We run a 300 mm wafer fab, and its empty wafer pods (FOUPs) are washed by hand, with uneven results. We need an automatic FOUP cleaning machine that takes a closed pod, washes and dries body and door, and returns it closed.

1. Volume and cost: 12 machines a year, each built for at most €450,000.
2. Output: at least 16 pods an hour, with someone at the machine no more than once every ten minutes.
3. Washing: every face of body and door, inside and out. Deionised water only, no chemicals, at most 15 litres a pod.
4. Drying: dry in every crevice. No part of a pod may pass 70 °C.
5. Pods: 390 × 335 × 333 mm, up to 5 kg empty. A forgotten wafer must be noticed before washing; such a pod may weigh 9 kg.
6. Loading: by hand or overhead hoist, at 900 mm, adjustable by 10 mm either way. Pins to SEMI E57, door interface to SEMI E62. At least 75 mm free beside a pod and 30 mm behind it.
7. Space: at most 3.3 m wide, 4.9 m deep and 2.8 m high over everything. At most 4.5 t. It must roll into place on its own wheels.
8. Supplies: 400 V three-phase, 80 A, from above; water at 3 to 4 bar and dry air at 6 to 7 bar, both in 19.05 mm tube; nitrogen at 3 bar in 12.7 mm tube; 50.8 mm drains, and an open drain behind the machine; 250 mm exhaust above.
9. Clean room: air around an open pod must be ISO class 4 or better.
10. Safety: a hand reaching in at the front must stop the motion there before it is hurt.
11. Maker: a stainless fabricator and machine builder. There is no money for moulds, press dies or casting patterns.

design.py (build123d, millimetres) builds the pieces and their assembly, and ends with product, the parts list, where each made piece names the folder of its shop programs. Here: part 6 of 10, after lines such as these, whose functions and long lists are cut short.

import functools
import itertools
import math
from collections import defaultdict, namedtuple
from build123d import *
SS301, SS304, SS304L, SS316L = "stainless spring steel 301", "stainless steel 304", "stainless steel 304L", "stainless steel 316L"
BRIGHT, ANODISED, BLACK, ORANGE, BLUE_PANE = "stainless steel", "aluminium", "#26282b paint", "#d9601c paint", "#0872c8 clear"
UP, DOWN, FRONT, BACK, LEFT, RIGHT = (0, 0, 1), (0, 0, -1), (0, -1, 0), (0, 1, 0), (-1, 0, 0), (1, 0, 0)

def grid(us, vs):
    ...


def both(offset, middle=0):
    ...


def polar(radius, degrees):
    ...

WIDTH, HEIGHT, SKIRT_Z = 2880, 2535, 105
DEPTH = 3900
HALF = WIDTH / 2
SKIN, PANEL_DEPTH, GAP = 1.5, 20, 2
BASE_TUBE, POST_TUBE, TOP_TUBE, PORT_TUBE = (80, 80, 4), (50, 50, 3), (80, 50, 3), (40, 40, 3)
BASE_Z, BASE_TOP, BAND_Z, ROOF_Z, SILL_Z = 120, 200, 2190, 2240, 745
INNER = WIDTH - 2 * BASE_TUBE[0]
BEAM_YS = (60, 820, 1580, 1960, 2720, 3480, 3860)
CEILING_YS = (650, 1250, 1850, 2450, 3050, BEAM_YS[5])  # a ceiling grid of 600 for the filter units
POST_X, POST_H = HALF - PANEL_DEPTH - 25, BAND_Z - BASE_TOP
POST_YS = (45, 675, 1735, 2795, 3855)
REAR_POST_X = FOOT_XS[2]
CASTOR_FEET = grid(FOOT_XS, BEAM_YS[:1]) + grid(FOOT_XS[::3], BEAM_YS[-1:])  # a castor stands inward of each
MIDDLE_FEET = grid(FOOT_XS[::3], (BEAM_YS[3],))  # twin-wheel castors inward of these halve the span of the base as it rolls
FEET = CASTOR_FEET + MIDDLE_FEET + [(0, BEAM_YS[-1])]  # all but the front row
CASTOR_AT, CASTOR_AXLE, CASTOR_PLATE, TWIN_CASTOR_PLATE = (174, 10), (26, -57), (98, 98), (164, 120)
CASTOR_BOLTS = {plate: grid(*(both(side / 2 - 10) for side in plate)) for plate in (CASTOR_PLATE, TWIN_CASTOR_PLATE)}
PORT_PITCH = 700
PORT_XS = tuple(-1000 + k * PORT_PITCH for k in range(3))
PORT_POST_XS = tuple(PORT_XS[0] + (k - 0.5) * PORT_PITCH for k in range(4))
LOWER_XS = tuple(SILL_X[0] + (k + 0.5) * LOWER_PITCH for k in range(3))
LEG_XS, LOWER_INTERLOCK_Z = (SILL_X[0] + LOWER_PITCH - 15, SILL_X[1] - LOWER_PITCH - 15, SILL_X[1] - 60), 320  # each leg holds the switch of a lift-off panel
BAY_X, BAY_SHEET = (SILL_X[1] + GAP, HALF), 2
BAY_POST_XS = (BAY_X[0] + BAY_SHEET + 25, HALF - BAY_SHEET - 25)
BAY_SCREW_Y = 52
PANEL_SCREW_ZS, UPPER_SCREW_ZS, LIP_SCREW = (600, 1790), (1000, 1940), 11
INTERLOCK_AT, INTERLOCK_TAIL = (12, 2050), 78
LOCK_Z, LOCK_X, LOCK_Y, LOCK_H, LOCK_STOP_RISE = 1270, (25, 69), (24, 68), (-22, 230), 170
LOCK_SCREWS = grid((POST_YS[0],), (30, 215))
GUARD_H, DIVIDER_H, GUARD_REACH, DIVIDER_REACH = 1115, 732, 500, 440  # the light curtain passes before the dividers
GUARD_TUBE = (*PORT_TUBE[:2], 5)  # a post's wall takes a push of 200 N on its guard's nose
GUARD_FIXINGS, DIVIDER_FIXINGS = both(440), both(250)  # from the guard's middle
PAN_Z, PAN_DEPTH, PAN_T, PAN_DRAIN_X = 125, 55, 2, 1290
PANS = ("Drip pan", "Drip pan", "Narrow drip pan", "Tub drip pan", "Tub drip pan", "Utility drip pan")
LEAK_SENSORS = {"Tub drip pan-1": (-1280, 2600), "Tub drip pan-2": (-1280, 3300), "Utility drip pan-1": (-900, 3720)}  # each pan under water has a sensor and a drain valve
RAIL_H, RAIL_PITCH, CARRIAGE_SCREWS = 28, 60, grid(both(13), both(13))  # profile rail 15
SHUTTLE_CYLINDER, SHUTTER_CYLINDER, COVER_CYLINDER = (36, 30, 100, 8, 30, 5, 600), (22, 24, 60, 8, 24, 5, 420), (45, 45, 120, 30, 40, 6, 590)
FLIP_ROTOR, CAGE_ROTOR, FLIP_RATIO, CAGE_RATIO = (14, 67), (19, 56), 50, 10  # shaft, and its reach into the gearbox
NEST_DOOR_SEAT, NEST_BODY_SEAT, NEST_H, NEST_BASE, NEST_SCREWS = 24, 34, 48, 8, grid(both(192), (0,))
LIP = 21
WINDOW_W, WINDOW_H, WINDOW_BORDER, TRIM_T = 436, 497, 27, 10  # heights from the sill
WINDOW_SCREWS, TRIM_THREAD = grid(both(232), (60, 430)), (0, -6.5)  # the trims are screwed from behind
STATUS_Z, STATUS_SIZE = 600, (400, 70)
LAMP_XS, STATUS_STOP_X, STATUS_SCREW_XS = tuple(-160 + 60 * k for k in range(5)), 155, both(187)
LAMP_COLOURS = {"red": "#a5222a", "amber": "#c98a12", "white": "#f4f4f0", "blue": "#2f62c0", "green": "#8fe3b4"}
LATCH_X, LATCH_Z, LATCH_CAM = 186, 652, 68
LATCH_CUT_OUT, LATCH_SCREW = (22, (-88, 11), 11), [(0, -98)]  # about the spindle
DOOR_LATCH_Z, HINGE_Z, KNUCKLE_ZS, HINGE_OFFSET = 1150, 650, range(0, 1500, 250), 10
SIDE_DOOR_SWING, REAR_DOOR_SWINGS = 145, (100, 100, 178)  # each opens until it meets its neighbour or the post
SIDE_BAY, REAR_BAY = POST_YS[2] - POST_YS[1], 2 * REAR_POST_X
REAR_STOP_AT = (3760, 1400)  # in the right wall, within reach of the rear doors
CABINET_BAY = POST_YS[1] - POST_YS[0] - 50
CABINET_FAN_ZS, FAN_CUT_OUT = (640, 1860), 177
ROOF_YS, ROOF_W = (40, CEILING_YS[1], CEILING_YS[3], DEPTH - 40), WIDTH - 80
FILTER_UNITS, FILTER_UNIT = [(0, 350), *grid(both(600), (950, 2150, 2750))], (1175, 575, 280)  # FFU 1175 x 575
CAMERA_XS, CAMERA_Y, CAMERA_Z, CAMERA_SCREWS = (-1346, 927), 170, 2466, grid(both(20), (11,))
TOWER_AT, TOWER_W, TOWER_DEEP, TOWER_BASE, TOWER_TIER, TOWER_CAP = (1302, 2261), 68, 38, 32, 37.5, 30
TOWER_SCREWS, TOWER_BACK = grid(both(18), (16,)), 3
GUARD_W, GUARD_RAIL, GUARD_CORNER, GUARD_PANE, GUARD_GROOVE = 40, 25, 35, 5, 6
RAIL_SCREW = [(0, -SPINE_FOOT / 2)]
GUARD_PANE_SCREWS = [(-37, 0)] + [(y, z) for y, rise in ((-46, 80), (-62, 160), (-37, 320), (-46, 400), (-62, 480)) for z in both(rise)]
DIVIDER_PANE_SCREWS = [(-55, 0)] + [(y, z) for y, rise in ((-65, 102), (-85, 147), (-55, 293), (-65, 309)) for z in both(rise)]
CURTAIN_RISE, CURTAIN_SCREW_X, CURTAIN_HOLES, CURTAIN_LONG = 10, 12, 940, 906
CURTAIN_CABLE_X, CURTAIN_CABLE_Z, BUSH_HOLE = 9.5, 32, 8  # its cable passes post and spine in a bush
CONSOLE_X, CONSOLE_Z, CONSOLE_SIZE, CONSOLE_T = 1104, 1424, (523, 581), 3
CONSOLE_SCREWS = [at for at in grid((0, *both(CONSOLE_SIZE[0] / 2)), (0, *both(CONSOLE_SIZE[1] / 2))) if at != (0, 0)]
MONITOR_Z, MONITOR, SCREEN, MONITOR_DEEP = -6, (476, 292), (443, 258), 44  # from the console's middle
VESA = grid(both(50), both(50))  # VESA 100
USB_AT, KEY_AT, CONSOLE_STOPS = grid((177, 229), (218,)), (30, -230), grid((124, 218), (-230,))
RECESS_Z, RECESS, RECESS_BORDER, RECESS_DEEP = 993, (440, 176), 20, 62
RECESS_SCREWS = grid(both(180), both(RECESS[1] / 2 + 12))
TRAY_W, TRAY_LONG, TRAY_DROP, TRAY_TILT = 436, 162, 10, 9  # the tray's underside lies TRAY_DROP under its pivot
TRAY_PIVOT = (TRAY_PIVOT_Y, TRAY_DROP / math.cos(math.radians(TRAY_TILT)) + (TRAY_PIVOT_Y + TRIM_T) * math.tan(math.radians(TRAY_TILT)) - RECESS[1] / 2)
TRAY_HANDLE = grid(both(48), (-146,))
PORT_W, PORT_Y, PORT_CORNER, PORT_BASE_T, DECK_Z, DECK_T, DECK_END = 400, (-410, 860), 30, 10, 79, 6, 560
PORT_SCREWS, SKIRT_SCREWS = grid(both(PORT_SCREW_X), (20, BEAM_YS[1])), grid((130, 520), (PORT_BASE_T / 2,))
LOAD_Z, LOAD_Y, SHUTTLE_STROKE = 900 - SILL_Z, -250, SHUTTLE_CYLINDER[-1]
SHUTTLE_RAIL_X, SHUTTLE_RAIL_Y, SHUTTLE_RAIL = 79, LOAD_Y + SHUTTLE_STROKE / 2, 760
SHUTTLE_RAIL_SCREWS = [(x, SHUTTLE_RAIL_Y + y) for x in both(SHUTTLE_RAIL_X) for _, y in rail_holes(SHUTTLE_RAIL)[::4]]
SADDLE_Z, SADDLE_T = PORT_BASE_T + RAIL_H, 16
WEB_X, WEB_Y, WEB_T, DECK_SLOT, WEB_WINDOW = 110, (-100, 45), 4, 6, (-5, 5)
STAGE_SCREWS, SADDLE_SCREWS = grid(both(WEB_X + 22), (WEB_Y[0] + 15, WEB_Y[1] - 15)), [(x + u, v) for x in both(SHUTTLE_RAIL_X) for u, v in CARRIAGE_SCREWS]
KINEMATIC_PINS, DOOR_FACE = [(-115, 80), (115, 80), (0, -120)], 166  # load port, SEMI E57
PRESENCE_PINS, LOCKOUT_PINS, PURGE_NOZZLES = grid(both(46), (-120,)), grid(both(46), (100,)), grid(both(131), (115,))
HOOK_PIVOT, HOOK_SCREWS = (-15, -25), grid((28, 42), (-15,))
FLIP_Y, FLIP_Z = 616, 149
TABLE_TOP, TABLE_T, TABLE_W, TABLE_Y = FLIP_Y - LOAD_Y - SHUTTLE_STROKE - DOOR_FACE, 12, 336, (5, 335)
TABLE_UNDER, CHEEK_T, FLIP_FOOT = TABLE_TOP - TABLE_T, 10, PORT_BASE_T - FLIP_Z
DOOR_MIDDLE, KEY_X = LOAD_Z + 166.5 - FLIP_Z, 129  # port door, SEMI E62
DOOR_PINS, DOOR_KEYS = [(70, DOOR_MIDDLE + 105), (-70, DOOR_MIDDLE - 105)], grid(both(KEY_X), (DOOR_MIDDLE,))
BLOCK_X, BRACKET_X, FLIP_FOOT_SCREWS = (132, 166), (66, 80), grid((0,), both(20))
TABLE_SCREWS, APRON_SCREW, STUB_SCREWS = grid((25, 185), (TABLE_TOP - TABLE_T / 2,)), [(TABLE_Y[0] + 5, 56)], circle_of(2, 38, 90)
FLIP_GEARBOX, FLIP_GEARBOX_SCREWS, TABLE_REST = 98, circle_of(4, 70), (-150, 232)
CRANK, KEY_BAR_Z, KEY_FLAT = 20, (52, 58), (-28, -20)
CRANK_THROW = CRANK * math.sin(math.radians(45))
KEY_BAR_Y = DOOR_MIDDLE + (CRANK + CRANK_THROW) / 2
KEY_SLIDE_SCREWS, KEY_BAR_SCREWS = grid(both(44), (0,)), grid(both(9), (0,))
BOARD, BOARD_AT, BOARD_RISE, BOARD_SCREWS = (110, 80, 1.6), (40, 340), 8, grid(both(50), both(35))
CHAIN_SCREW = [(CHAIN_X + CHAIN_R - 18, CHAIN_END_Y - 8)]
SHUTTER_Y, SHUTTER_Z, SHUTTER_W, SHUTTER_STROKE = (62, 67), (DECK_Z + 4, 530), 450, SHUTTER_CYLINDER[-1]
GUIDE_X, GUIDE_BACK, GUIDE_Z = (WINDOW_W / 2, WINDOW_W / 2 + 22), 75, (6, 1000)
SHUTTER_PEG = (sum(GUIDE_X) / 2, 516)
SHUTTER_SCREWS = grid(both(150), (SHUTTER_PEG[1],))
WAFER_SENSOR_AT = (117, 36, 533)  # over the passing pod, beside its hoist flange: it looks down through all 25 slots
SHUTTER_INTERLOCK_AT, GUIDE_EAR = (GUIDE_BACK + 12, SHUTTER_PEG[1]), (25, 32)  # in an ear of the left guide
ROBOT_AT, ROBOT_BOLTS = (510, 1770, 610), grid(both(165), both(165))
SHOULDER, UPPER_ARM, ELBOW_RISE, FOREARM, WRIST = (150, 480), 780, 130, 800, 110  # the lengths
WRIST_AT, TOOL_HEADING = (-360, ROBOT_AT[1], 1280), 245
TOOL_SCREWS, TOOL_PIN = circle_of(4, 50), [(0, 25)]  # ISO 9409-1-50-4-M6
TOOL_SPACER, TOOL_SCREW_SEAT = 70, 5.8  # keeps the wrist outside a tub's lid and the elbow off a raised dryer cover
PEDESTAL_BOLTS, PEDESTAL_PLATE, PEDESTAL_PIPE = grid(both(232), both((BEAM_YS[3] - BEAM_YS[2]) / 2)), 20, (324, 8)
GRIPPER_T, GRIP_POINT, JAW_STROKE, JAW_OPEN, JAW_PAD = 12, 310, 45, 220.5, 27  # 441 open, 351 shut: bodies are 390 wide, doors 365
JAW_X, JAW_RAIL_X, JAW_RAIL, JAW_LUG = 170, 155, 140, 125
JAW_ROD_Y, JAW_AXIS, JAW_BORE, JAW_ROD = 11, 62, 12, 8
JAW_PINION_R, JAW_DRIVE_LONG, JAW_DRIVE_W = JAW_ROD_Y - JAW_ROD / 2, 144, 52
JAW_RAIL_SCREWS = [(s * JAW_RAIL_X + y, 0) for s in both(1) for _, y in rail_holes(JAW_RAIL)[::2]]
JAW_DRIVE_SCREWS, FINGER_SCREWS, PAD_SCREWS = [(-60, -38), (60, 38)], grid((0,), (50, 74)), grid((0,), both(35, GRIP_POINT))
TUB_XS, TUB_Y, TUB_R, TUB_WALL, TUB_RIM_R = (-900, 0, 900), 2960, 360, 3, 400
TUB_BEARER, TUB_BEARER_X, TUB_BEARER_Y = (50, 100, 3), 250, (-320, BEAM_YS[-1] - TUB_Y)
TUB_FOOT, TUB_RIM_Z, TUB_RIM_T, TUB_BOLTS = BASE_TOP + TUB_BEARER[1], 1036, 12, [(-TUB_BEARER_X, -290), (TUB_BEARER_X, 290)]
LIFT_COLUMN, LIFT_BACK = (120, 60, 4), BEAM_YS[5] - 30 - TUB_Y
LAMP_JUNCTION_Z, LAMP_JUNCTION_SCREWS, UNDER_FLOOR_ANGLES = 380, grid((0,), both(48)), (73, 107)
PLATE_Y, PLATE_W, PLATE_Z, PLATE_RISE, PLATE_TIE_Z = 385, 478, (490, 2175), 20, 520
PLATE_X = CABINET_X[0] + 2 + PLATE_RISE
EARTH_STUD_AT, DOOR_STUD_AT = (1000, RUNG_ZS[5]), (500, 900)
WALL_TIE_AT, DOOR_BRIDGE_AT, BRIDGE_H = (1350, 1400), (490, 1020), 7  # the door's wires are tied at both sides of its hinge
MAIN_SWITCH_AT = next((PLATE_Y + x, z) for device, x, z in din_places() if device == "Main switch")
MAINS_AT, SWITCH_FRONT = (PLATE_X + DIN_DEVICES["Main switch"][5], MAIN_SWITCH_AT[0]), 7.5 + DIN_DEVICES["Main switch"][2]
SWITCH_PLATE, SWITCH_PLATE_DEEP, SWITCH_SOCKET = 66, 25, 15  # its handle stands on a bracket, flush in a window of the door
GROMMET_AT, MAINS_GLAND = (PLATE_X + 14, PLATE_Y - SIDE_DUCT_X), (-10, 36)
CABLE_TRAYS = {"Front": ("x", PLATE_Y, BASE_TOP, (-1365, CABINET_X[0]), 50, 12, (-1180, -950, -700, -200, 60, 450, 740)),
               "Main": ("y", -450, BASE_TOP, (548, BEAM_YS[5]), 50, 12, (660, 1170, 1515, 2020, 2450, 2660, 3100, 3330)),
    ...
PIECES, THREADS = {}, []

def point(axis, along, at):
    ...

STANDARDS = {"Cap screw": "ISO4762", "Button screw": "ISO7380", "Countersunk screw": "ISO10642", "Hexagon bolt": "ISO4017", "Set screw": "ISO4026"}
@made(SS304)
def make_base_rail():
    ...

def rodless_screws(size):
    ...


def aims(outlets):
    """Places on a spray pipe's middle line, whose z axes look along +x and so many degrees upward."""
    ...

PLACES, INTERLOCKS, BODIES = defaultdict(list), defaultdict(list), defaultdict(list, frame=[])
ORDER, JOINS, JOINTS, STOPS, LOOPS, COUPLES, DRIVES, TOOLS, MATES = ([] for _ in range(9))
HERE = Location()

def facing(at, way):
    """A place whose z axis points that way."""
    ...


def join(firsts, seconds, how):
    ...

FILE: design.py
class Bench:
    """Fits copies in the coordinates of one module, on one body, and writes down the steps."""

    def __init__(self, frame=HERE, body="frame", steps=ORDER):
        self.frame, self.body, self.steps = frame, body, steps

    def at(self, place):
        return Bench(self.frame * place, self.body, self.steps)

    def on(self, body):
        return Bench(self.frame, body, self.steps)

    def aside(self):
        return Bench(self.frame, self.body, [])

    def spot(self, at):
        return [round(c, 4) for c in (self.frame * Pos(at)).position]

    def way(self, way):
        return [round(c, 6) for c in (self.frame * Pos(way)).position - self.frame.position]

    def step(self, names, way, travel):
        route = {"path": [self.way(move) for move in way]} if isinstance(way, list) else {"from": self.way(way), "travel": travel}
        self.steps.append({"put": list(names), **route})

    def put(self, pieces, places=HERE, way=UP, travel=60, **joins):
        """One step: a piece at one place or at several, or the parts of one bought unit, each a name or (name, body, offset). A list as way is a path."""
        names = []
        for piece in [pieces] if isinstance(pieces, str) else pieces:
            piece, body, offset = (piece, self.body, HERE) if isinstance(piece, str) else (*piece, HERE)[:3]
            for place in places if isinstance(places, list) else [places]:
                PLACES[piece].append(self.frame * place * offset)
                names.append(f"{piece}-{len(PLACES[piece])}")
                BODIES[body].append(names[-1])
        self.step(names, way, travel)
        for how, others in joins.items():
            join(names if isinstance(pieces, str) else names[0], others, how)
        return names[0] if len(names) == 1 else names

    def screw(self, piece, way, face, at, clear=3, aside=None):
        """Screws whose heads look that way and bear on the plane at face. Under an overhang each comes from aside: a move, or a distance outward."""
        kind, size = piece.rsplit(" ", 1)
        PIECES[piece] = {"bought": f"{STANDARDS[kind]} {size}", "material": SS304, "finish": BRIGHT}
        axis = "xyz"[[abs(c) for c in way].index(1)]
        travel = int(size.split("x")[1]) + clear
        for place in at:
            move = point(axis, 0, place).normalized() * aside if isinstance(aside, int) else aside
            self.put(piece, facing(point(axis, face, place), way), [Vector(way) * travel, move] if aside else way, travel)

    def bring(self, name, group, way=UP, travel=60):
        self.steps.append({"group": name, "steps": group.steps})
        self.step(["@" + name], way, travel)

    def joint(self, name, kind, at, axis, limits=None, **more):
        """A joint on this body; the body that it moves bears its name."""
        JOINTS.append({"name": name, "type": kind, "on": self.body, "moves": name, "at": self.spot(at), "axis": self.way(axis), **({"range": list(limits)} if limits else {}), **more})
        return self.on(name)

    def end(self, on, by, at, out, row=None, pitch=None):
        """Where a harness ends on a copy."""
        entry, reach = {"on": on, "by": by, "at": self.spot(at), "out": self.way(out)}, PLUG_REACH[max((kind for kind in PLUG_REACH if by.startswith(kind)), key=len)]
        entry |= {"row": self.way(row)} if row else {}
        entry |= {"pitch": pitch, "fitted_in_place": True} if by in ("ferrule", "solder") else {"keyed": "numbered sleeves"} if reach >= 10 else {}
        entry |= {"fitted_in_place": True} if by == "fitting" else {}
        return Station(entry, Vector(entry["at"]) + Vector(entry["out"]) * reach, entry["out"])

    def tie(self, on, at, off, along):
        return Station({"tie": on, "along": self.way(along)}, self.spot(at), self.way(along), self.way(off))

    def tape(self, on, at, off, along):
        return Station({"by": "tape", "on": on, "along": self.way(along)}, self.spot(at), self.way(along), self.way(off))

    def breakout(self, at, along):
        return Station({"along": self.way(along)}, self.spot(at), self.way(along), (0, 0, 0))

    def gland(self, by, at, along):
        return Station({"by": by, "along": self.way(along)}, self.spot(at), self.way(along), (0, 0, 0))


def drive(joint, by, rated, peak, speed, brake=False):
    DRIVES.append({"joint": joint, "by": list(by), "rated": rated, "peak": peak, "speed": speed, "brake": brake})


def geared(rotor, joint, ratio, between):
    """The rotor follows the joint through a bought gearbox, ball screw or rack."""
    COUPLES.append({"follows": rotor, "drive": joint, "ratio": ratio, "between": list(between), "unit": True})


def stop(joint, values, between):
    STOPS.extend({"joint": joint, "at": value, "between": list(between)} for value in values)


def air_force(bore, rod=0, mpa=0.6):
    """Newtons of a piston; with a rod, as it pulls."""
    return round(mpa * math.pi * (bore ** 2 - rod ** 2) / 4)


def beam_at(y):
    return f"Base beam-{BEAM_YS.index(y)}"


def post_at(x, y):
    kinds = ("Post", "Latch post", "Lock post", "Corner latch post")
    return next(f"{kind}-{k}" for kind in kinds for k, place in enumerate(PLACES[kind], 1) if (place.position - (x, y, BASE_TOP)).length < 1)


# The four walls, each as seen from outside: x to the right, y inward, z from the floor.
FRONT_WALL, REAR_WALL = HERE, Pos(0, DEPTH, 0) * Rot(0, 0, 180)
RIGHT_WALL, LEFT_WALL = Pos(HALF, 0, 0) * Rot(0, 0, 90), Pos(-HALF, 0, 0) * Rot(0, 0, -90)
PANEL = Pos(PLATE_X, PLATE_Y, 0) * Rot(0, 0, 90)  # the face of the cabinet's mounting plate
CASTOR_PADS, TWIN_CASTOR_PADS = ([Pos(x, y, (SKIRT_Z + BASE_Z) / 2) * Rot(180 * (y > DEPTH / 2), 180 * (x > 0), 0) for x, y in feet] for feet in (CASTOR_FEET, MIDDLE_FEET))


def fit_cable_tray(b, name, way=UP, **joins):
    axis, middle, under = CABLE_TRAYS[name][:3]
    return b.put(f"{name} cable tray", Pos(point(axis, 0, (middle, under))), way, **joins)


def fit_frame(b):
    middle, inset = (BASE_Z + BASE_TOP) / 2, POST_YS[0]
    left, right = b.put("Base rail", [Pos(x, BEAM_YS[3], middle) for x in both(HALF - 40)])
    front = b.put("Front base beam", Pos(0, BEAM_YS[0], middle), travel=100, weld=[left, right])
    beams = b.put("Base beam", [Pos(0, y, middle) for y in BEAM_YS[1:]], travel=100, weld=left)
    join(beams, right, "weld")
    beams = [front, *beams]
    over = lambda x, y: left if x < -INNER / 2 else right if x > INNER / 2 else min(zip(BEAM_YS, beams), key=lambda pair: abs(pair[0] - y))[1]
    b.put("Foot pad", Pos(*FEET[-1], SKIRT_Z), DOWN, weld=beams[-1])
    b.put("Castor pad", CASTOR_PADS, DOWN, weld=[over(*at) for at in CASTOR_FEET])
    join(b.put("Twin castor pad", TWIN_CASTOR_PADS, DOWN, weld=[left, right]), beams[3], "weld")
    b.put("Pedestal sole", Pos(*ROBOT_AT[:2], SKIRT_Z), DOWN, weld=beams[2:4])
    for k, piece in enumerate(PANS):
        y = sum(BEAM_YS[k:k + 2]) / 2
        pan = b.put(piece, Pos(0, y, PAN_Z) * Rot(90, 0, 0), travel=100, weld=beams[k:k + 2])
        if pan in LEAK_SENSORS:
            b.put("Drain valve", Pos(PAN_DRAIN_X, y, PAN_Z + PAN_T) * Rot(0, 0, 90), DOWN, 20, weld=pan)
    main = fit_cable_tray(b, "Main", weld=beams[1:6])
    fit_cable_tray(b, "Front", weld=[left, main])
    fit_cable_tray(b, "Branch", weld=main)
    b.put("Pedestal pad", Pos(*ROBOT_AT[:2], BASE_TOP), weld=beams[2:4])
    stand = lambda wall, xs: [wall * Pos(x, inset, BASE_TOP) for x in xs]
    left_posts = b.put("Post", stand(LEFT_WALL, [-y for y in POST_YS]), weld=left)
    right_posts = b.put("Post", stand(RIGHT_WALL, POST_YS[1::2]), weld=right)
    right_posts += [b.put(piece, stand(RIGHT_WALL, [y]), weld=right) for piece, y in (("Latch post", POST_YS[0] + 50), ("Lock post", POST_YS[2]))]
    right_posts += [b.put("Corner latch post", stand(REAR_WALL, [-POST_X]), weld=right)]
    rear_posts = b.put("Latch post", stand(REAR_WALL, both(REAR_POST_X)), weld=beams[-1])
    bay_posts = b.put("Bay post", stand(FRONT_WALL, BAY_POST_XS), FRONT, weld=[front, right])
    legs = b.put("Latch leg", [Pos(x, PANEL_DEPTH + 20, BASE_TOP) for x in LEG_XS], weld=front)
    sill = b.put("Sill", Pos(0, 20, SILL_Z - 20), FRONT, weld=[*legs, left_posts[0]])
    legs = b.put("Sill leg", [Pos(x, BEAM_YS[1], BASE_TOP) for x in (20 - INNER / 2, PORT_XS[1] + 50, LEG_XS[2])], weld=beams[1])
    b.put("Port beam", Pos(0, BEAM_YS[1], SILL_Z - 20), weld=legs)
    port_posts = b.put("Guard post", [Pos(x, 20, SILL_Z) for x in PORT_POST_XS[::3]], FRONT, weld=sill)
    port_posts += b.put("Divider post", [Pos(x, 20, SILL_Z) for x in PORT_POST_XS[1:3]], weld=sill)
    left_posts.append(fit_partitions(b))
    top = Pos(0, 40, BAND_Z + 25)
    ends = b.put("Top cross rail", [FRONT_WALL * top, REAR_WALL * top])
    sides = b.put("Top side rail", [LEFT_WALL * Pos(-DEPTH / 2, 0, 0) * top, RIGHT_WALL * Pos(DEPTH / 2, 0, 0) * top], weld=ends)
    for members, rail in ((sides, ends[::-1]), (port_posts + bay_posts, ends[0]), (rear_posts, ends[1]), (left_posts, sides[0]), (right_posts, sides[1])):
        join(members, rail, "weld")
    join(b.put("Ceiling beam", [Pos(0, y, BAND_Z + 25) for y in CEILING_YS], weld=sides[0]), sides[1], "weld")
    b.put("Corner strip", Pos(-HALF, 0, SKIRT_Z), FRONT, weld=left_posts[0])
    walls = (FRONT_WALL, REAR_WALL, LEFT_WALL * Pos(-DEPTH / 2, 0, 0), RIGHT_WALL * Pos(DEPTH / 2, 0, 0))
    for name, wall, rail in zip(("Front", "Rear", "Left", "Right"), walls, ends + sides):
        b.at(wall).put(f"{name} fascia", Pos(0, 0, ROOF_Z), FRONT, 100, weld=rail)  # stitched along the flange, inside


def fit_feet(b):
    b.put("Levelling foot", [Pos(x, y, 0) for x, y in FEET], DOWN)
    b.at(Pos(*ROBOT_AT[:2])).put("Levelling foot", [Pos(x, y, 0) for x, y in PEDESTAL_BOLTS], DOWN)
    for piece, plate, pads in (("Castor", CASTOR_PLATE, CASTOR_PADS), ("Twin castor", TWIN_CASTOR_PLATE, TWIN_CASTOR_PADS)):
        for k, place in enumerate(pads):
            seat = b.at(Pos(*b.at(place).spot(CASTOR_AT)[:2], SKIRT_Z) * Rot(0, 0, -90 * (k == 3)))
            seat.put(piece, way=DOWN, travel=12)
            seat.screw("Hexagon bolt M8x16", DOWN, -5, CASTOR_BOLTS[plate])


def fit_nest_screws(b, aside=None):
    b.put("Nest screw", [Pos(*at) for at in NEST_SCREWS], [(0, 0, NEST_H + 12), aside] if aside else UP, NEST_H + 12)


def fit_nest(b, way, travel, aside=None):
    b.put("Pod nest", way=way, travel=travel)
    fit_nest_screws(b, aside)


def fit_latch(b, name):
    """A quarter turn swings its cam from behind the frame."""
    parts = b.put(("Latch housing", ("Latch handle", name)), way=FRONT, travel=100)
    b.joint(name, "hinge", (0, 0, 0), BACK, (0, 90), holds_by=parts[:2])
    b.screw("Button screw M4x8", BACK, SKIN, LATCH_SCREW)


def fit_cam(b, name, grip):
    b.on(name).put("Latch cam", Pos(0, grip, 0), BACK, 85 - grip)


def fit_guard_lock(wall):
    button = (sum(LOCK_X) / 2, LOCK_Y[1], LOCK_STOP_RISE)
    seat = wall.at(Pos(0, 0, LOCK_Z))
    parts = seat.put(("Guard lock", ("Cell stop button", "cell stop", Pos(button) * Rot(0, 0, 180))), way=RIGHT)
    seat.screw("Cap screw M5x20", RIGHT, LOCK_X[0] + 14, LOCK_SCREWS, 35)
    seat.joint("cell stop", "slide", button, FRONT, (0, 5), holds_by=parts)
    stop("cell stop", [5], parts)


def fit_door(wall, name, piece, bay, swing, fans=(), locked=False):
    axis = (bay - LIP - 1 + HINGE_OFFSET, PANEL_DEPTH - HINGE_OFFSET)
    hinge, latch = Pos(*axis, HINGE_Z), Pos(25 + LATCH_CAM - 15, 0, DOOR_LATCH_Z) * Rot(0, -90, 0)
    wall.put("Hinge pin half", hinge, FRONT, weld=post_at(*wall.spot((bay, POST_YS[0], 0))[:2]))
    if locked:
        fit_guard_lock(wall)
    else:
        INTERLOCKS["door"].append(wall.put("Door interlock", Pos(INTERLOCK_AT[0], 0, INTERLOCK_AT[1]), FRONT, 80))
    leaf = wall.joint(name, "hinge", (*axis, HINGE_Z), UP, (0, swing), after={f"{name} latch": 90}, holds_by="hand", lifts_off=True).aside()
    sheet = leaf.put(piece, Pos(0, 0, BASE_TOP))
    leaf.put("Hinge socket half", hinge, RIGHT, weld=sheet)
    if locked:
        leaf.put("Lock tongue", Pos(sum(LOCK_X) / 2, SKIN, LOCK_Z), BACK, weld=sheet)
    if fans:
        leaf.put("Earth stud", facing(point("y", SKIN, DOOR_STUD_AT), BACK), BACK, weld=sheet)
        leaf.put("Tie bridge", Pos(point("y", SKIN, DOOR_BRIDGE_AT)), BACK, weld=sheet)
    for grille, z in zip(("Cabinet fan", "Cabinet outlet"), fans):
        leaf.put(grille, Pos(bay / 2, 0, z), FRONT, 120, snap=sheet)
    fit_latch(leaf.at(latch), f"{name} latch")
    wall.bring(name, leaf, [(0, 0, 28), (0, -200, 0)])
    wall.steps[-1]["turn"] = {"at": wall.spot((*axis, 0)), "axis": list(UP), "angle": 90}
    fit_cam(wall.at(latch), f"{name} latch", PANEL_DEPTH + POST_TUBE[1])


def fit_doors(b):
    right, rear = b.at(RIGHT_WALL), b.at(REAR_WALL)
    b.at(PANEL).put("Duct lid", way=FRONT, travel=140, snap="Wiring duct-1")
    switch = right.at(Pos(point("y", 0, MAIN_SWITCH_AT)))
    switch.put("Switch bracket", Pos(0, SWITCH_PLATE_DEEP, 0), LEFT, weld="Cabinet wall-1")
    switch.joint("main switch", "hinge", (0, 0, 0), FRONT, (0, 90), holds_by=switch.put(("Switch plate", ("Switch knob", "main switch")), way=FRONT, travel=560))
    fit_door(right.at(Pos(POST_YS[0] + 50, 0, 0)), "cabinet door", "Cabinet door", CABINET_BAY, SIDE_DOOR_SWING, CABINET_FAN_ZS)
    fit_door(right.at(Pos(POST_YS[2], 0, 0)), "service door", "Service door", SIDE_BAY, SIDE_DOOR_SWING, locked=True)
    for k, swing in enumerate(REAR_DOOR_SWINGS):
        fit_door(rear.at(Pos(k * REAR_BAY - POST_X, 0, 0)), f"rear door {k + 1}", "Rear door", REAR_BAY, swing)
    for n, x in reversed(list(enumerate(LOWER_XS, 1))):
        name = f"lower panel {n}"
        latches = {f"{name} {side} latch": Pos(at, 0, LATCH_Z) for side, at in zip(("right", "left"), both(-LATCH_X, x))}
        panel = b.joint(name, "slide", (x, 0, LATCH_Z), FRONT, (0, 150), loose=True, after=dict.fromkeys(latches, 90)).aside()
        panel.put("Lower panel", Pos(x, 0, SKIRT_Z))
        for latch, place in latches.items():
            fit_latch(panel.at(place), latch)
        b.bring(name, panel, FRONT, 100)
        for latch, place in latches.items():
            fit_cam(b.at(place), latch, PORT_TUBE[1])


def fit_side_panels(b):
    left, right = ["Narrow side panel", "Fixed side panel", "Side panel", "Side panel"], {1: "Side panel", 3: "Stop button panel"}
    for wall, sign, bays in ((LEFT_WALL, -1, enumerate(left)), (RIGHT_WALL, 1, right.items())):
        for k, piece in bays:
            y0, y1 = POST_YS[k:k + 2]
            panel = b.at(wall * Pos(sign * (y0 + y1) / 2, 0, 0))
            if sign < 0 and k < 2:  # these two only close the cell beside the first port: their lips are bonded with structural tape
                panel.put(piece, Pos(0, 0, BASE_TOP), FRONT, glue=[post_at(sign * POST_X, y) for y in (y0, y1)])
                continue
            panel.put(piece, Pos(0, 0, BASE_TOP), FRONT)
            panel.screw("Button screw M5x10", FRONT, PANEL_DEPTH - SKIN, grid(both((y1 - y0) / 2 - LIP_SCREW), PANEL_SCREW_ZS))
    button = b.at(RIGHT_WALL * Pos(point("y", 0, REAR_STOP_AT)) * Rot(0, 180, 0))
    fit_stop_button(button, "rear stop")
    button.put("Panel nut", Pos(0, SKIN, 0), BACK)


def fit_guards(b):
    tall, short = ("Guard", GUARD_H, GUARD_FIXINGS, GUARD_PANE_SCREWS), ("Divider", DIVIDER_H, DIVIDER_FIXINGS, DIVIDER_PANE_SCREWS)
    for n, (x, (kind, height, fixings, screws)) in enumerate(zip(PORT_POST_XS, (tall, short, short, tall)), 1):
        upright = b.at(Pos(x, 0, SILL_Z + height / 2)).aside()
        guard = upright.at(Rot(0, 180 * (n > 2), 0))
        nose = upright.put(f"{kind} nose")
        guard.put(f"{kind} rail", [Rot(0, turned, 0) * Pos(0, 0, height / 2) for turned in (0, 180)], BACK, weld=nose)
        guard.put(f"{kind} pane", HERE, BACK, GUARD_REACH)
        spine = guard.put(f"{kind} spine", HERE, LEFT)
        for way in (UP, DOWN):
            guard.screw("Countersunk screw M8x35", way, way[2] * height / 2, RAIL_SCREW)
        guard.put("Pane screw", [facing(point("x", -GUARD_PANE / 2, at), RIGHT) for at in screws], RIGHT, 15)
        if kind == "Guard":
            curtain = upright.at(Pos(0, GUARD_RAIL - GUARD_REACH, CURTAIN_RISE) * Rot(0, 180 * (n > 2), 0) * Pos(CURTAIN_SCREW_X, 0, 0))
            curtain.put("Light curtain sender" if n == 1 else "Light curtain receiver", way=RIGHT)
            curtain.screw("Button screw M5x12", BACK, 3, grid((0,), both(CURTAIN_HOLES / 2)))
        b.bring(f"guard {n}", upright, FRONT)
        b.screw("Cap screw M8x16", BACK, GUARD_TUBE[2], [(x, SILL_Z + height / 2 + z) for z in fixings], 100)
        if kind == "Guard":
            b.put("Cable bush", Pos(x + (CURTAIN_CABLE_X if n == 1 else -CURTAIN_CABLE_X), GUARD_TUBE[1], SILL_Z + CURTAIN_CABLE_Z), BACK, 70, press=spine)


def fit_stop_button(b, name):
    button = b.put(("Stop button body", ("Stop button head", name)), way=FRONT, travel=80)
    b.joint(name, "slide", (0, 0, 0), BACK, (0, 5), holds_by=button)
    stop(name, [5], button)


def fit_console(b):
    bay = b.at(Pos(CONSOLE_X, 0, 0)).aside()
    panel = bay.put("Bay panel", Pos(0, 0, SKIRT_Z))
    recess = bay.at(Pos(0, 0, RECESS_Z))
    recess.put("Keyboard recess", Pos(0, RECESS_DEEP + BAY_SHEET, 0) * Rot(0, 0, 180), BACK, 80, weld=panel)
    frame = recess.put("Keyboard frame", way=FRONT)
    recess.screw("Button screw M4x6", BACK, BAY_SHEET, RECESS_SCREWS)
    pivot = recess.at(Pos(0, *TRAY_PIVOT) * Rot(TRAY_TILT, 0, 0))
    flap = pivot.joint("keyboard tray", "hinge", (0, 0, 0), LEFT, (0, 90 + TRAY_TILT), holds_by=["Torque hinge barrel-1", "Torque hinge shaft-1"]).aside()
    shelf = flap.put("Keyboard tray")
    flap.put("Tray handle", Pos(0, TRAY_HANDLE[0][1], -TRAY_DROP), DOWN)
    flap.screw("Countersunk screw M3x8", UP, 2 - TRAY_DROP, TRAY_HANDLE)
    flap.put("Keyboard", Pos(-62, -80, 2 - TRAY_DROP), glue=shelf)  # on adhesive pads, so that it folds up with the tray
    flap.put("Mouse", Pos(156, -90, 2 - TRAY_DROP), rests=shelf)  # it is lifted off before the tray is folded
    pivot.bring("keyboard tray", flap, FRONT)
    for turned in (0, 180):
        side = pivot.at(Rot(0, 0, turned))
        _, shaft = side.put(("Torque hinge barrel", ("Torque hinge shaft", "keyboard tray")), Pos(RECESS[0] / 2, 0, 0), RIGHT, 15)
        join(shaft, shelf, "press")
    stop("keyboard tray", [0], [shelf, frame])

    console = bay.at(Pos(0, BAY_SHEET, CONSOLE_Z))
    plate = console.put("Console plate", way=BACK, travel=80)
    monitor = console.at(Pos(0, 0, MONITOR_Z))
    monitor.put("Monitor surround", way=FRONT, weld=plate)  # spot welds
    monitor.put("Monitor strap", way=BACK, weld=plate)  # spot welds
    console.screw("Button screw M4x6", FRONT, -BAY_SHEET, CONSOLE_SCREWS)
    monitor.put(("Monitor housing", "Monitor screen"), way=FRONT)
    monitor.screw("Button screw M4x8", BACK, MONITOR_DEEP + 2, VESA)
    console.put("Usb socket", [Pos(x, 0, z) for x, z in USB_AT], FRONT)
    key = console.put(("Key switch body", ("Key switch key", "mode key")), Pos(KEY_AT[0], 0, KEY_AT[1]), FRONT)
    console.joint("mode key", "hinge", (KEY_AT[0], 0, KEY_AT[1]), BACK, (0, 90), holds_by=key)
    for (x, z), colour, name in zip(CONSOLE_STOPS, ("Grey", "Yellow"), ("motion stop", "emergency stop")):
        console.put(f"{colour} stop shroud", Pos(x, 0, z), FRONT)
        fit_stop_button(console.at(Pos(x, -2, z)), name)
    console.put("Panel nut", [Pos(x, CONSOLE_T, z) for x, z in (*USB_AT, KEY_AT, *CONSOLE_STOPS)], BACK)
    b.bring("control bay panel", bay, FRONT, 100)
    for way, x in zip((LEFT, RIGHT), BAY_X):
        b.screw("Button screw M5x10", way, x, grid((BAY_SCREW_Y,), PANEL_SCREW_ZS))


def fit_roof(b):
    front, rails = b.aside(), ["Top side rail-1", "Top side rail-2"]
    sheets = [bench.put(f"{name} roof", Pos(0, y, ROOF_Z), travel=320, glue=rails) for bench, name, y in zip((front, b, b), ("Front", "Middle", "Rear"), ROOF_YS)]  # bedded in sealant
    front.put("Mains gland", Pos(*MAINS_AT, ROOF_Z + SKIN))
    front.put("Gland nut", Pos(*MAINS_AT, ROOF_Z), DOWN)
    front.put("Roof grommet", Pos(*GROMMET_AT, ROOF_Z), snap=sheets[0])
    b.bring("front roof", front)
    for place in [Pos(x, 0, CAMERA_Z) for x in CAMERA_XS] + [RIGHT_WALL * Pos(CAMERA_Y, 0, CAMERA_Z)]:
        b.at(place).put(("Camera housing", "Camera lens"), way=FRONT)
        b.at(place).screw("Button screw M3x8", FRONT, -5, CAMERA_SCREWS)
    tower = b.at(Pos(TOWER_AT[0], 0, TOWER_AT[1]))
    tower.put(("Tower base", *(f"Tower {colour} tier" for colour in ("white", "blue", "green", "amber", "red"))), way=FRONT)
    tower.screw("Button screw M4x8", BACK, SKIN, TOWER_SCREWS, 40)
    b.put("Fan filter unit", [Pos(x, y, ROOF_Z + SKIN) for x, y in FILTER_UNITS], rests=[sheets[sum(y > edge for edge in ROOF_YS[1:])] for _, y in FILTER_UNITS])  # on their own gaskets


def fit_shuttle(port, n):
    name, hook = f"shuttle {n}", f"hold-down {n}"
    moving = port.joint(name, "slide", (0, LOAD_Y, SADDLE_Z), BACK, (0, SHUTTLE_STROKE), after={f"shutter {n}": SHUTTER_STROKE}).at(Pos(0, LOAD_Y, 0))
    for x in both(SHUTTLE_RAIL_X):
        port.put(("Shuttle rail", ("Shuttle carriage", name, Pos(0, LOAD_Y - SHUTTLE_RAIL_Y, 0))), Pos(x, SHUTTLE_RAIL_Y, PORT_BASE_T))
    port.screw("Cap screw M4x16", UP, PORT_BASE_T + 9.7, SHUTTLE_RAIL_SCREWS)
    seat = port.at(Pos(0, LOAD_Y, PORT_BASE_T))
    cylinder = seat.put(("Shuttle cylinder", ("Shuttle piston", name)))
    seat.screw("Cap screw M5x20", UP, 10, rodless_screws(SHUTTLE_CYLINDER))
    drive(name, cylinder, air_force(25), air_force(25), 300)
    stop(name, (0, SHUTTLE_STROKE), cylinder)
    moving.put("Shuttle saddle", Pos(0, 0, SADDLE_Z))
    port.put("Shuttle chain")
    port.screw("Button screw M5x10", UP, PORT_BASE_T + 3, CHAIN_SCREW, 60)
    moving.put("Stage carrier", Pos(0, 0, SADDLE_Z + SADDLE_T))
    moving.screw("Cap screw M4x25", UP, SADDLE_Z + SADDLE_T + WEB_T, SADDLE_SCREWS)

    cover = port.aside()
    cover.put("Port deck", Pos(0, 0, DECK_Z), weld=cover.put("Port skirt"))
    port.bring(f"port cover {n}", cover, [(0, 0, 55), (0, PORT_Y[0] - DECK_END - 10, 0)])
    for way in (LEFT, RIGHT):
        port.screw("Button screw M4x8", way, way[0] * PORT_W / 2, SKIRT_SCREWS, 20)

    top = moving.at(Pos(0, 0, LOAD_Z))
    stage = top.aside()
    plate = stage.put("Stage plate")
    stage.put("Stage skirt", way=DOWN, weld=plate)
    stage.put("Kinematic pin", [Pos(*at) for at in KINEMATIC_PINS], press=plate)
    stage.put("Lockout pin", [Pos(*at) for at in LOCKOUT_PINS], press=plate)
    stage.put("Presence switch", [Pos(*at) for at in PRESENCE_PINS], DOWN, 100)
    if n < 3:
        stage.put("Purge nozzle", [Pos(*at) for at in PURGE_NOZZLES])
    pivot = stage.at(Pos(0, *HOOK_PIVOT))
    actuator = pivot.put(("Hook actuator", ("Hook actuator shaft", hook)), way=DOWN, travel=80)
    stage.screw("Cap screw M4x35", DOWN, HOOK_PIVOT[1] - 15, HOOK_SCREWS)
    pivot.joint(hook, "hinge", (0, 0, 0), RIGHT, (0, 90)).put("Hold down hook", way=LEFT, travel=25, press=actuator[1])
    drive(hook, actuator, 0.9, 0.9, 300)
    top.bring(f"stage {n}", stage, UP, 100)
    top.screw("Countersunk screw M5x16", UP, 0, STAGE_SCREWS)
    TOOLS.append({"on": plate, "at": top.spot((0, 40, 0)), "payload_kg": 9})
    MATES.append([plate, "load port", top.spot((0, 0, 0)), list(UP)])


def fit_flip_side(bench, n, hand, piece):
    """The bearing goes into its block, and then onto the stub: the ram reaches the inner ring through the block's bore, and the stub's flange lies on the anvil."""
    way, outside = (RIGHT if hand == "right" else LEFT), TABLE_W / 2 + CHEEK_T
    side = bench.aside()
    side.put("Flip cheek", Pos(way[0] * (TABLE_W + CHEEK_T) / 2, 0, 0), way)
    turned = side.at(Rot(0, 0, 180 * (hand == "left")))
    stub = turned.put(piece, facing((outside, 0, 0), RIGHT), RIGHT, 80)
    turned.screw("Cap screw M6x16", RIGHT, outside + 6, STUB_SCREWS)
    unit = turned.on("frame").aside()
    housing = unit.put("Flip bearing block", Pos(sum(BLOCK_X) / 2, 0, 0))
    _, inner_ring = unit.put(("Flip bearing outer ring", ("Flip bearing inner ring", bench.body)), facing((BLOCK_X[1], 0, 0), LEFT), RIGHT, 20, press=housing)
    turned.bring(f"{hand} flip bearing {n}", unit, LEFT, 70)
    join(stub, inner_ring, "press")
    bench.bring(f"{hand} flip side {n}", side, way, 100)
    bench.screw("Countersunk screw M5x20", way, way[0] * outside, TABLE_SCREWS + APRON_SCREW)
    return stub


def fit_flip_drive(bench, n, stub):
    """Its coupling slides onto the stub; it is clamped with the feet of bracket and block standing on one plate."""
    name, turning, gear = bench.body, f"flip rotor {n}", bench.on("frame").aside()
    gear.put("Flip motor bracket", Pos(sum(BRACKET_X) / 2, 0, 0))
    flange = Pos(0, 0, -FLIP_GEARBOX) * Rot(0, 0, -90)
    parts = (("Flip motor", "frame", flange), ("Flip motor rotor", turning, flange), ("Flip gearbox shaft", name))
    motor, rotor, shaft = gear.put(parts, facing((BRACKET_X[0], 0, 0), RIGHT), LEFT)
    gear.joint(turning, "hinge", (BRACKET_X[0] - FLIP_GEARBOX, 0, 0), RIGHT)
    geared(turning, name, FLIP_RATIO, (rotor, shaft))
    gear.screw("Cap screw M5x20", RIGHT, BRACKET_X[1], FLIP_GEARBOX_SCREWS)
    join(gear.on(name).put("Flip coupling", facing((BRACKET_X[1] + 4, 0, 0), RIGHT), RIGHT, clamp=shaft), stub, "clamp")
    bench.bring(f"flip drive {n}", gear, [(-30, 0, 0), (0, -100, 0)])
    drive(name, (motor, rotor), 30, 45, 60, brake=True)  # the peak is held to what the coupling bears


def fit_flip_table(port, n):
    """Table, bearings and drive are put together on the bench, and set on the port's base as one."""
    name, bar = f"flip {n}", f"key bar {n}"
    axis = port.at(Pos(0, FLIP_Y, FLIP_Z))
    moving = axis.joint(name, "hinge", (0, 0, 0), RIGHT, (0, 90))
    rest = axis.put("Table rest", Pos(*TABLE_REST, FLIP_FOOT))

    bench = moving.aside()
    table = bench.put("Flip table")
    cups = bench.put("Door suction cup", [Pos(x, y, TABLE_TOP) for x, y in DOOR_PINS])
    join(bench.put("Door pin", [Pos(x, y, TABLE_TOP) for x, y in DOOR_PINS], press=table), cups, "press")  # the pins' collars squeeze the cups' beads
    slide = bench.joint(bar, "slide", (0, KEY_BAR_Y, KEY_BAR_Z[1]), RIGHT, (0, 2 * CRANK_THROW)).at(Pos(-CRANK_THROW, KEY_BAR_Y, 0))
    for hand, (x, y) in zip(("left", "right"), DOOR_KEYS):
        key = bench.at(Pos(x, y, TABLE_TOP)).joint(f"{hand} key {n}", "hinge", (0, 0, 0), DOWN, (0, 90))
        key.put("Latch key")
        key.put("Key crank", way=DOWN)
        key.screw("Set screw M4x6", FRONT, -9.2, [(0, -24)])
        LOOPS.append({"between": [bar, key.body], "type": "slot", "at": key.spot((-CRANK_THROW, CRANK_THROW, sum(KEY_BAR_Z) / 2 - TABLE_TOP)), "axis": list(UP), "along": list(BACK)})
    under = bench.at(Pos(0, KEY_BAR_Y, TABLE_UNDER))
    drive(bar, under.put(("Key actuator", ("Key actuator carriage", bar, Pos(-CRANK_THROW, 0, 0))), way=DOWN), 120, 150, 20)
    under.screw("Cap screw M4x16", DOWN, -9, KEY_SLIDE_SCREWS)
    slide.put("Key bar", Pos(0, 0, KEY_BAR_Z[0]), DOWN)
    slide.screw("Cap screw M4x16", DOWN, KEY_BAR_Z[0], KEY_BAR_SCREWS)
    bench.put("Flip apron", way=DOWN)
    fit_flip_drive(bench, n, fit_flip_side(bench, n, "right", "Flip drive stub"))
    fit_flip_side(bench, n, "left", "Flip idle stub")
    axis.bring(f"flip table {n}", bench, UP, 250)
    for x in (*both(sum(BLOCK_X) / 2), sum(BRACKET_X) / 2):
        axis.at(Pos(x, 0, 0)).screw("Cap screw M6x20", DOWN, -FLIP_Z, FLIP_FOOT_SCREWS, 60)
    stop(name, [0], (table, rest))
    TOOLS.append({"on": table, "at": axis.spot((0, DOOR_MIDDLE, TABLE_TOP)), "payload_kg": 5})
    MATES.append([table, "port door", axis.spot((0, DOOR_MIDDLE, TABLE_TOP)), list(UP)])

def fit_shutter(port, n):
    name, panel = f"shutter {n}", port.aside()
    sheet = panel.put("Upper panel")
    panel.put("Sensor angle", Pos(WAFER_SENSOR_AT), BACK, weld=sheet)  # spot welds
    panel.put("Window frame", way=FRONT)
    panel.put("Left shutter guide", way=BACK)
    panel.put("Right shutter guide", way=BACK)
    panel.screw("Cap screw M4x80", BACK, GUIDE_BACK, WINDOW_SCREWS)
    panel.put("Wafer sensor", Pos(WAFER_SENSOR_AT), travel=25)
    INTERLOCKS["shutter"].append(panel.put("Panel interlock", Pos(PANEL_DEPTH - GUIDE_X[0], *SHUTTER_INTERLOCK_AT) * Rot(0, 0, 90), RIGHT, 80))
    strip = panel.at(Pos(0, 0, STATUS_Z))
    strip.put("Status strip", way=FRONT)
    strip.screw("Button screw M4x6", BACK, SKIN, grid(STATUS_SCREW_XS, (0,)))
    for x, colour in zip(LAMP_XS, LAMP_COLOURS):
        strip.put(f"Status lamp {colour}", Pos(x, -TRIM_T, 0), FRONT)
    fit_stop_button(strip.at(Pos(STATUS_STOP_X, -TRIM_T, 0)), f"port stop {n}")

    moving = panel.joint(name, "slide", (0, SHUTTER_Y[0], SHUTTER_PEG[1]), UP, (0, SHUTTER_STROKE))
    moving.put("Shutter pane", travel=GUIDE_Z[1])
    seat = panel.at(Plane((SHUTTER_PEG[0], GUIDE_BACK, SHUTTER_PEG[1]), LEFT, BACK).location)
    cylinder = seat.put(("Shutter cylinder", ("Shutter piston", name)))
    seat.screw("Cap screw M5x20", UP, 10, rodless_screws(SHUTTER_CYLINDER))
    moving.put("Shutter bracket", way=BACK)
    moving.put("Pane screw", [facing(point("y", SHUTTER_Y[1], at), FRONT) for at in SHUTTER_SCREWS], FRONT, 15)
    drive(name, cylinder, air_force(16), air_force(16), 300, brake=True)  # check valves hold it, not a brake
    stop(name, (0, SHUTTER_STROKE), cylinder)
    port.bring(f"upper panel {n}", panel, BACK, 130)
    port.screw("Button screw M5x10", BACK, PORT_TUBE[1] + SKIN, grid(both(PORT_PITCH / 2 - LIP_SCREW), [z - SILL_Z for z in UPPER_SCREW_ZS]), 60)


def fit_ports(b):
    for n, x in enumerate(PORT_XS, 1):
        port = b.at(Pos(x, 0, SILL_Z))
        port.put("Port base")
        port.screw("Cap screw M6x16", UP, PORT_BASE_T, PORT_SCREWS)
        fit_shuttle(port, n)
        fit_flip_table(port, n)
        under = port.at(Pos(*BOARD_AT) * Rot(0, 180, 0))
        under.put("Board carrier")
        under.put("Port board", Pos(0, 0, BOARD_RISE))
        under.screw("Cap screw M3x16", UP, BOARD_RISE + BOARD[2], BOARD_SCREWS, 60)


def fit_shutters(b):
    for n, x in enumerate(PORT_XS, 1):
        fit_shutter(b.at(Pos(x, 0, SILL_Z)), n)
    INTERLOCKS["lower panel"] = b.put("Panel interlock", [Pos(x, 0, LOWER_INTERLOCK_Z) for x in LEG_XS], FRONT, 80)


def robot_angles(wrist, heading):
    """The six axes for a place of the wrist's centre, with the gripper level and pointing along heading (degrees from +x)."""
    dx, dy, dz = (a - b for a, b in zip(wrist, ROBOT_AT))
    swing, out, rise = math.atan2(dx, -dy) + 1.5 * math.pi, math.hypot(dx, dy) - SHOULDER[0], dz - SHOULDER[1]
    far, fore = math.hypot(out, rise), math.hypot(FOREARM, ELBOW_RISE)
    arm = math.atan2(rise, out) + math.acos((UPPER_ARM ** 2 + far ** 2 - fore ** 2) / (2 * UPPER_ARM * far))
    slope = math.atan2(rise - UPPER_ARM * math.sin(arm), out - UPPER_ARM * math.cos(arm)) - math.atan2(ELBOW_RISE, FOREARM)
    skew = math.radians(heading) - swing
    roll = math.atan2(-math.sin(skew), -math.cos(skew) * math.sin(slope))
    bend, twist = math.acos(math.cos(skew) * math.cos(slope)), math.atan2(math.sin(skew) * math.cos(slope), -math.sin(slope))
    return [math.degrees(a) for a in (swing, arm, slope - arm, roll, bend, twist)]


ROBOT_POSE = robot_angles(WRIST_AT, TOOL_HEADING)
# Each axis: name, limits, rated and peak N m, degrees a second
ROBOT_AXES = (("robot swing", (85, 455), 1100, 2700, 170), ("robot shoulder", (0, 150), 1300, 3200, 165), ("robot elbow", (-165, -10), 600, 1500, 170),
              ("robot roll", (-180, 180), 50, 110, 360), ("robot bend", (-125, 125), 50, 110, 360), ("robot twist", (-180, 180), 25, 55, 500))


def reach(pod, heading, back=0):
    """The robot's joint values with the grip point at a pod's place, or so far back from it."""
    dx, dy = polar(WRIST + TOOL_SPACER + GRIP_POINT + back, heading)
    angles = robot_angles((pod[0] - dx, pod[1] - dy, pod[2]), heading)
    return {name: round(angle - drawn, 3) for (name, *_), angle, drawn in zip(ROBOT_AXES, angles, ROBOT_POSE)}


def fit_robot(b):
    floor, through_door = b.at(Pos(*ROBOT_AT[:2], BASE_TOP)), [(0, 0, 60), (0, 380, 0)]
    pedestal = floor.aside()
    column = pedestal.put("Pedestal tube", Pos(0, 0, 2 * PEDESTAL_PLATE))
    pedestal.put("Pedestal foot", Pos(0, 0, PEDESTAL_PLATE), DOWN, weld=column)
    pedestal.put("Pedestal top", Pos(0, 0, ROBOT_AT[2] - BASE_TOP), weld=column)
    floor.bring("pedestal", pedestal, through_door)
    floor.screw("Hexagon bolt M16x35", UP, 2 * PEDESTAL_PLATE, PEDESTAL_BOLTS)

    base, (a1, a2, a3, a4, a5, a6) = Pos(ROBOT_AT), ROBOT_POSE
    links = (("turret", Rot(0, 0, a1), UP), ("upper arm", Pos(SHOULDER[0], 0, SHOULDER[1]) * Rot(0, -a2, 0), FRONT), ("elbow", Pos(UPPER_ARM, 0, 0) * Rot(0, -a3, 0), FRONT),
             ("forearm", Pos(FOREARM, 0, ELBOW_RISE) * Rot(a4, 0, 0), RIGHT), ("wrist", Rot(0, -a5, 0), FRONT), ("flange", Rot(a6, 0, 0) * facing((WRIST, 0, 0), RIGHT), UP))
    link, parts = b.at(base), [("Robot base", "frame", base * Rot(0, 0, 90))]
    for (piece, step, axis), (name, limits, rated, peak, speed), drawn in zip(links, ROBOT_AXES, ROBOT_POSE):
        link = link.at(step).joint(name, "hinge", (0, 0, 0), axis, [round(limit - drawn) for limit in limits])
        drive(name, (f"{parts[-1][0]}-1", f"Robot {piece}-1"), rated, peak, speed, brake=True)
        parts.append((f"Robot {piece}", name, link.frame))
    b.put((*parts, ("Robot base motor", *parts[1][1:])), way=through_door)
    b.at(base).screw("Hexagon bolt M16x40", UP, 25, ROBOT_BOLTS, aside=200)
    fit_gripper(link)


def fit_gripper(flange):
    flange.put("Tool spacer")
    tool = flange.at(Pos(0, 0, TOOL_SPACER))
    hands, pinion_turn = {"left jaw": HERE, "right jaw": Rot(0, 0, 180)}, math.degrees(1 / JAW_PINION_R)
    plate = tool.put("Gripper plate", travel=300)
    tool.screw("Cap screw M6x85", UP, TOOL_SCREW_SEAT, TOOL_SCREWS)
    for name, turned in hands.items():
        tool.at(turned).put(("Jaw rail", ("Jaw carriage", name, Pos(0, JAW_X - JAW_RAIL_X, 0))), Pos(JAW_RAIL_X, 0, GRIPPER_T) * Rot(0, 0, -90))
    tool.screw("Cap screw M4x16", UP, GRIPPER_T + 9.7, JAW_RAIL_SCREWS)
    cylinder, pinion, *rods = tool.put(("Jaw cylinder", ("Jaw pinion", "jaw pinion"), *(("Jaw cylinder rod", *hand) for hand in hands.items())))
    tool.screw("Cap screw M5x20", DOWN, 0, JAW_DRIVE_SCREWS)
    for (name, turned), rod in zip(hands.items(), rods):
        side = tool.at(turned)
        jaw = side.joint(name, "slide", (JAW_X, 0, GRIPPER_T + RAIL_H), LEFT, (0, JAW_STROKE))
        jaw.put("Jaw slide")
        jaw.screw("Cap screw M4x16", UP, GRIPPER_T + RAIL_H + 11, [(JAW_X + u, v) for u, v in CARRIAGE_SCREWS], 60)
        jaw.screw("Cap screw M5x20", RIGHT, JAW_LUG + 10, [(JAW_ROD_Y, JAW_AXIS)])
        jaw.put("Gripper finger", Pos(JAW_OPEN + JAW_PAD, 0, 0), UP, 300)
        ledge_down = HERE if side.way(BACK)[2] > 0 else Pos(0, 0, 2 * GRIP_POINT) * Rot(180, 0, 0)
        jaw.put("Finger pad", Pos(JAW_OPEN, 0, 0) * ledge_down, LEFT, 20)
        jaw.screw("Countersunk screw M6x25", RIGHT, JAW_OPEN + JAW_PAD + 12, FINGER_SCREWS + PAD_SCREWS)
        stop(name, (0, JAW_STROKE), (cylinder, rod))
    tool.joint("jaw pinion", "hinge", (0, 0, JAW_AXIS), UP)
    geared("jaw pinion", "left jaw", pinion_turn, (pinion, rods[0]))
    geared("right jaw", "jaw pinion", 1 / pinion_turn, (rods[1], pinion))
    force = 2 * air_force(JAW_BORE, JAW_ROD)  # both pistons
    drive("left jaw", (cylinder, rods[0]), force, force, 100, brake=True)  # check valves hold it, not a brake
    TOOLS.insert(0, {"on": plate, "at": tool.spot((0, 0, GRIP_POINT)), "payload_kg": 5})


def fit_tub_stands(b):
    for x in TUB_XS:
        bearers = b.put("Tub bearer", [Pos(at, TUB_Y, (BASE_TOP + TUB_FOOT) / 2) for at in both(TUB_BEARER_X, x)], weld=beam_at(BEAM_YS[4]))
        join(bearers, beam_at(BEAM_YS[5]), "weld")
        b.put("Lift column", Pos(x, BEAM_YS[5], BASE_TOP), FRONT, 100, weld=[beam_at(BEAM_YS[5]), f"Ceiling beam-{len(CEILING_YS)}"])
        junction = b.at(Pos(x + LIFT_COLUMN[0] / 2, BEAM_YS[5], LAMP_JUNCTION_Z))
        junction.put("Lamp junction", way=RIGHT)
        junction.screw("Button screw M5x10", RIGHT, 3, LAMP_JUNCTION_SCREWS)


def to_service_door(n):
    """The way of a tub or a lid along the row, and forward to the bay of the service door."""
    return [move for move in ((TUB_XS[-1] - TUB_XS[n - 1], 0, 0), (0, 30 + sum(POST_YS[2:4]) / 2 - TUB_Y, 0)) if any(move)]


def fit_nozzles(b, spray_pipe, outlets, turned):
    """Their fans stand upright, or are turned to lie flat."""
    for place in aims(outlets):
        b.at(place).put("Fan nozzle", Rot(0, 0, turned), travel=10, weld=spray_pipe)
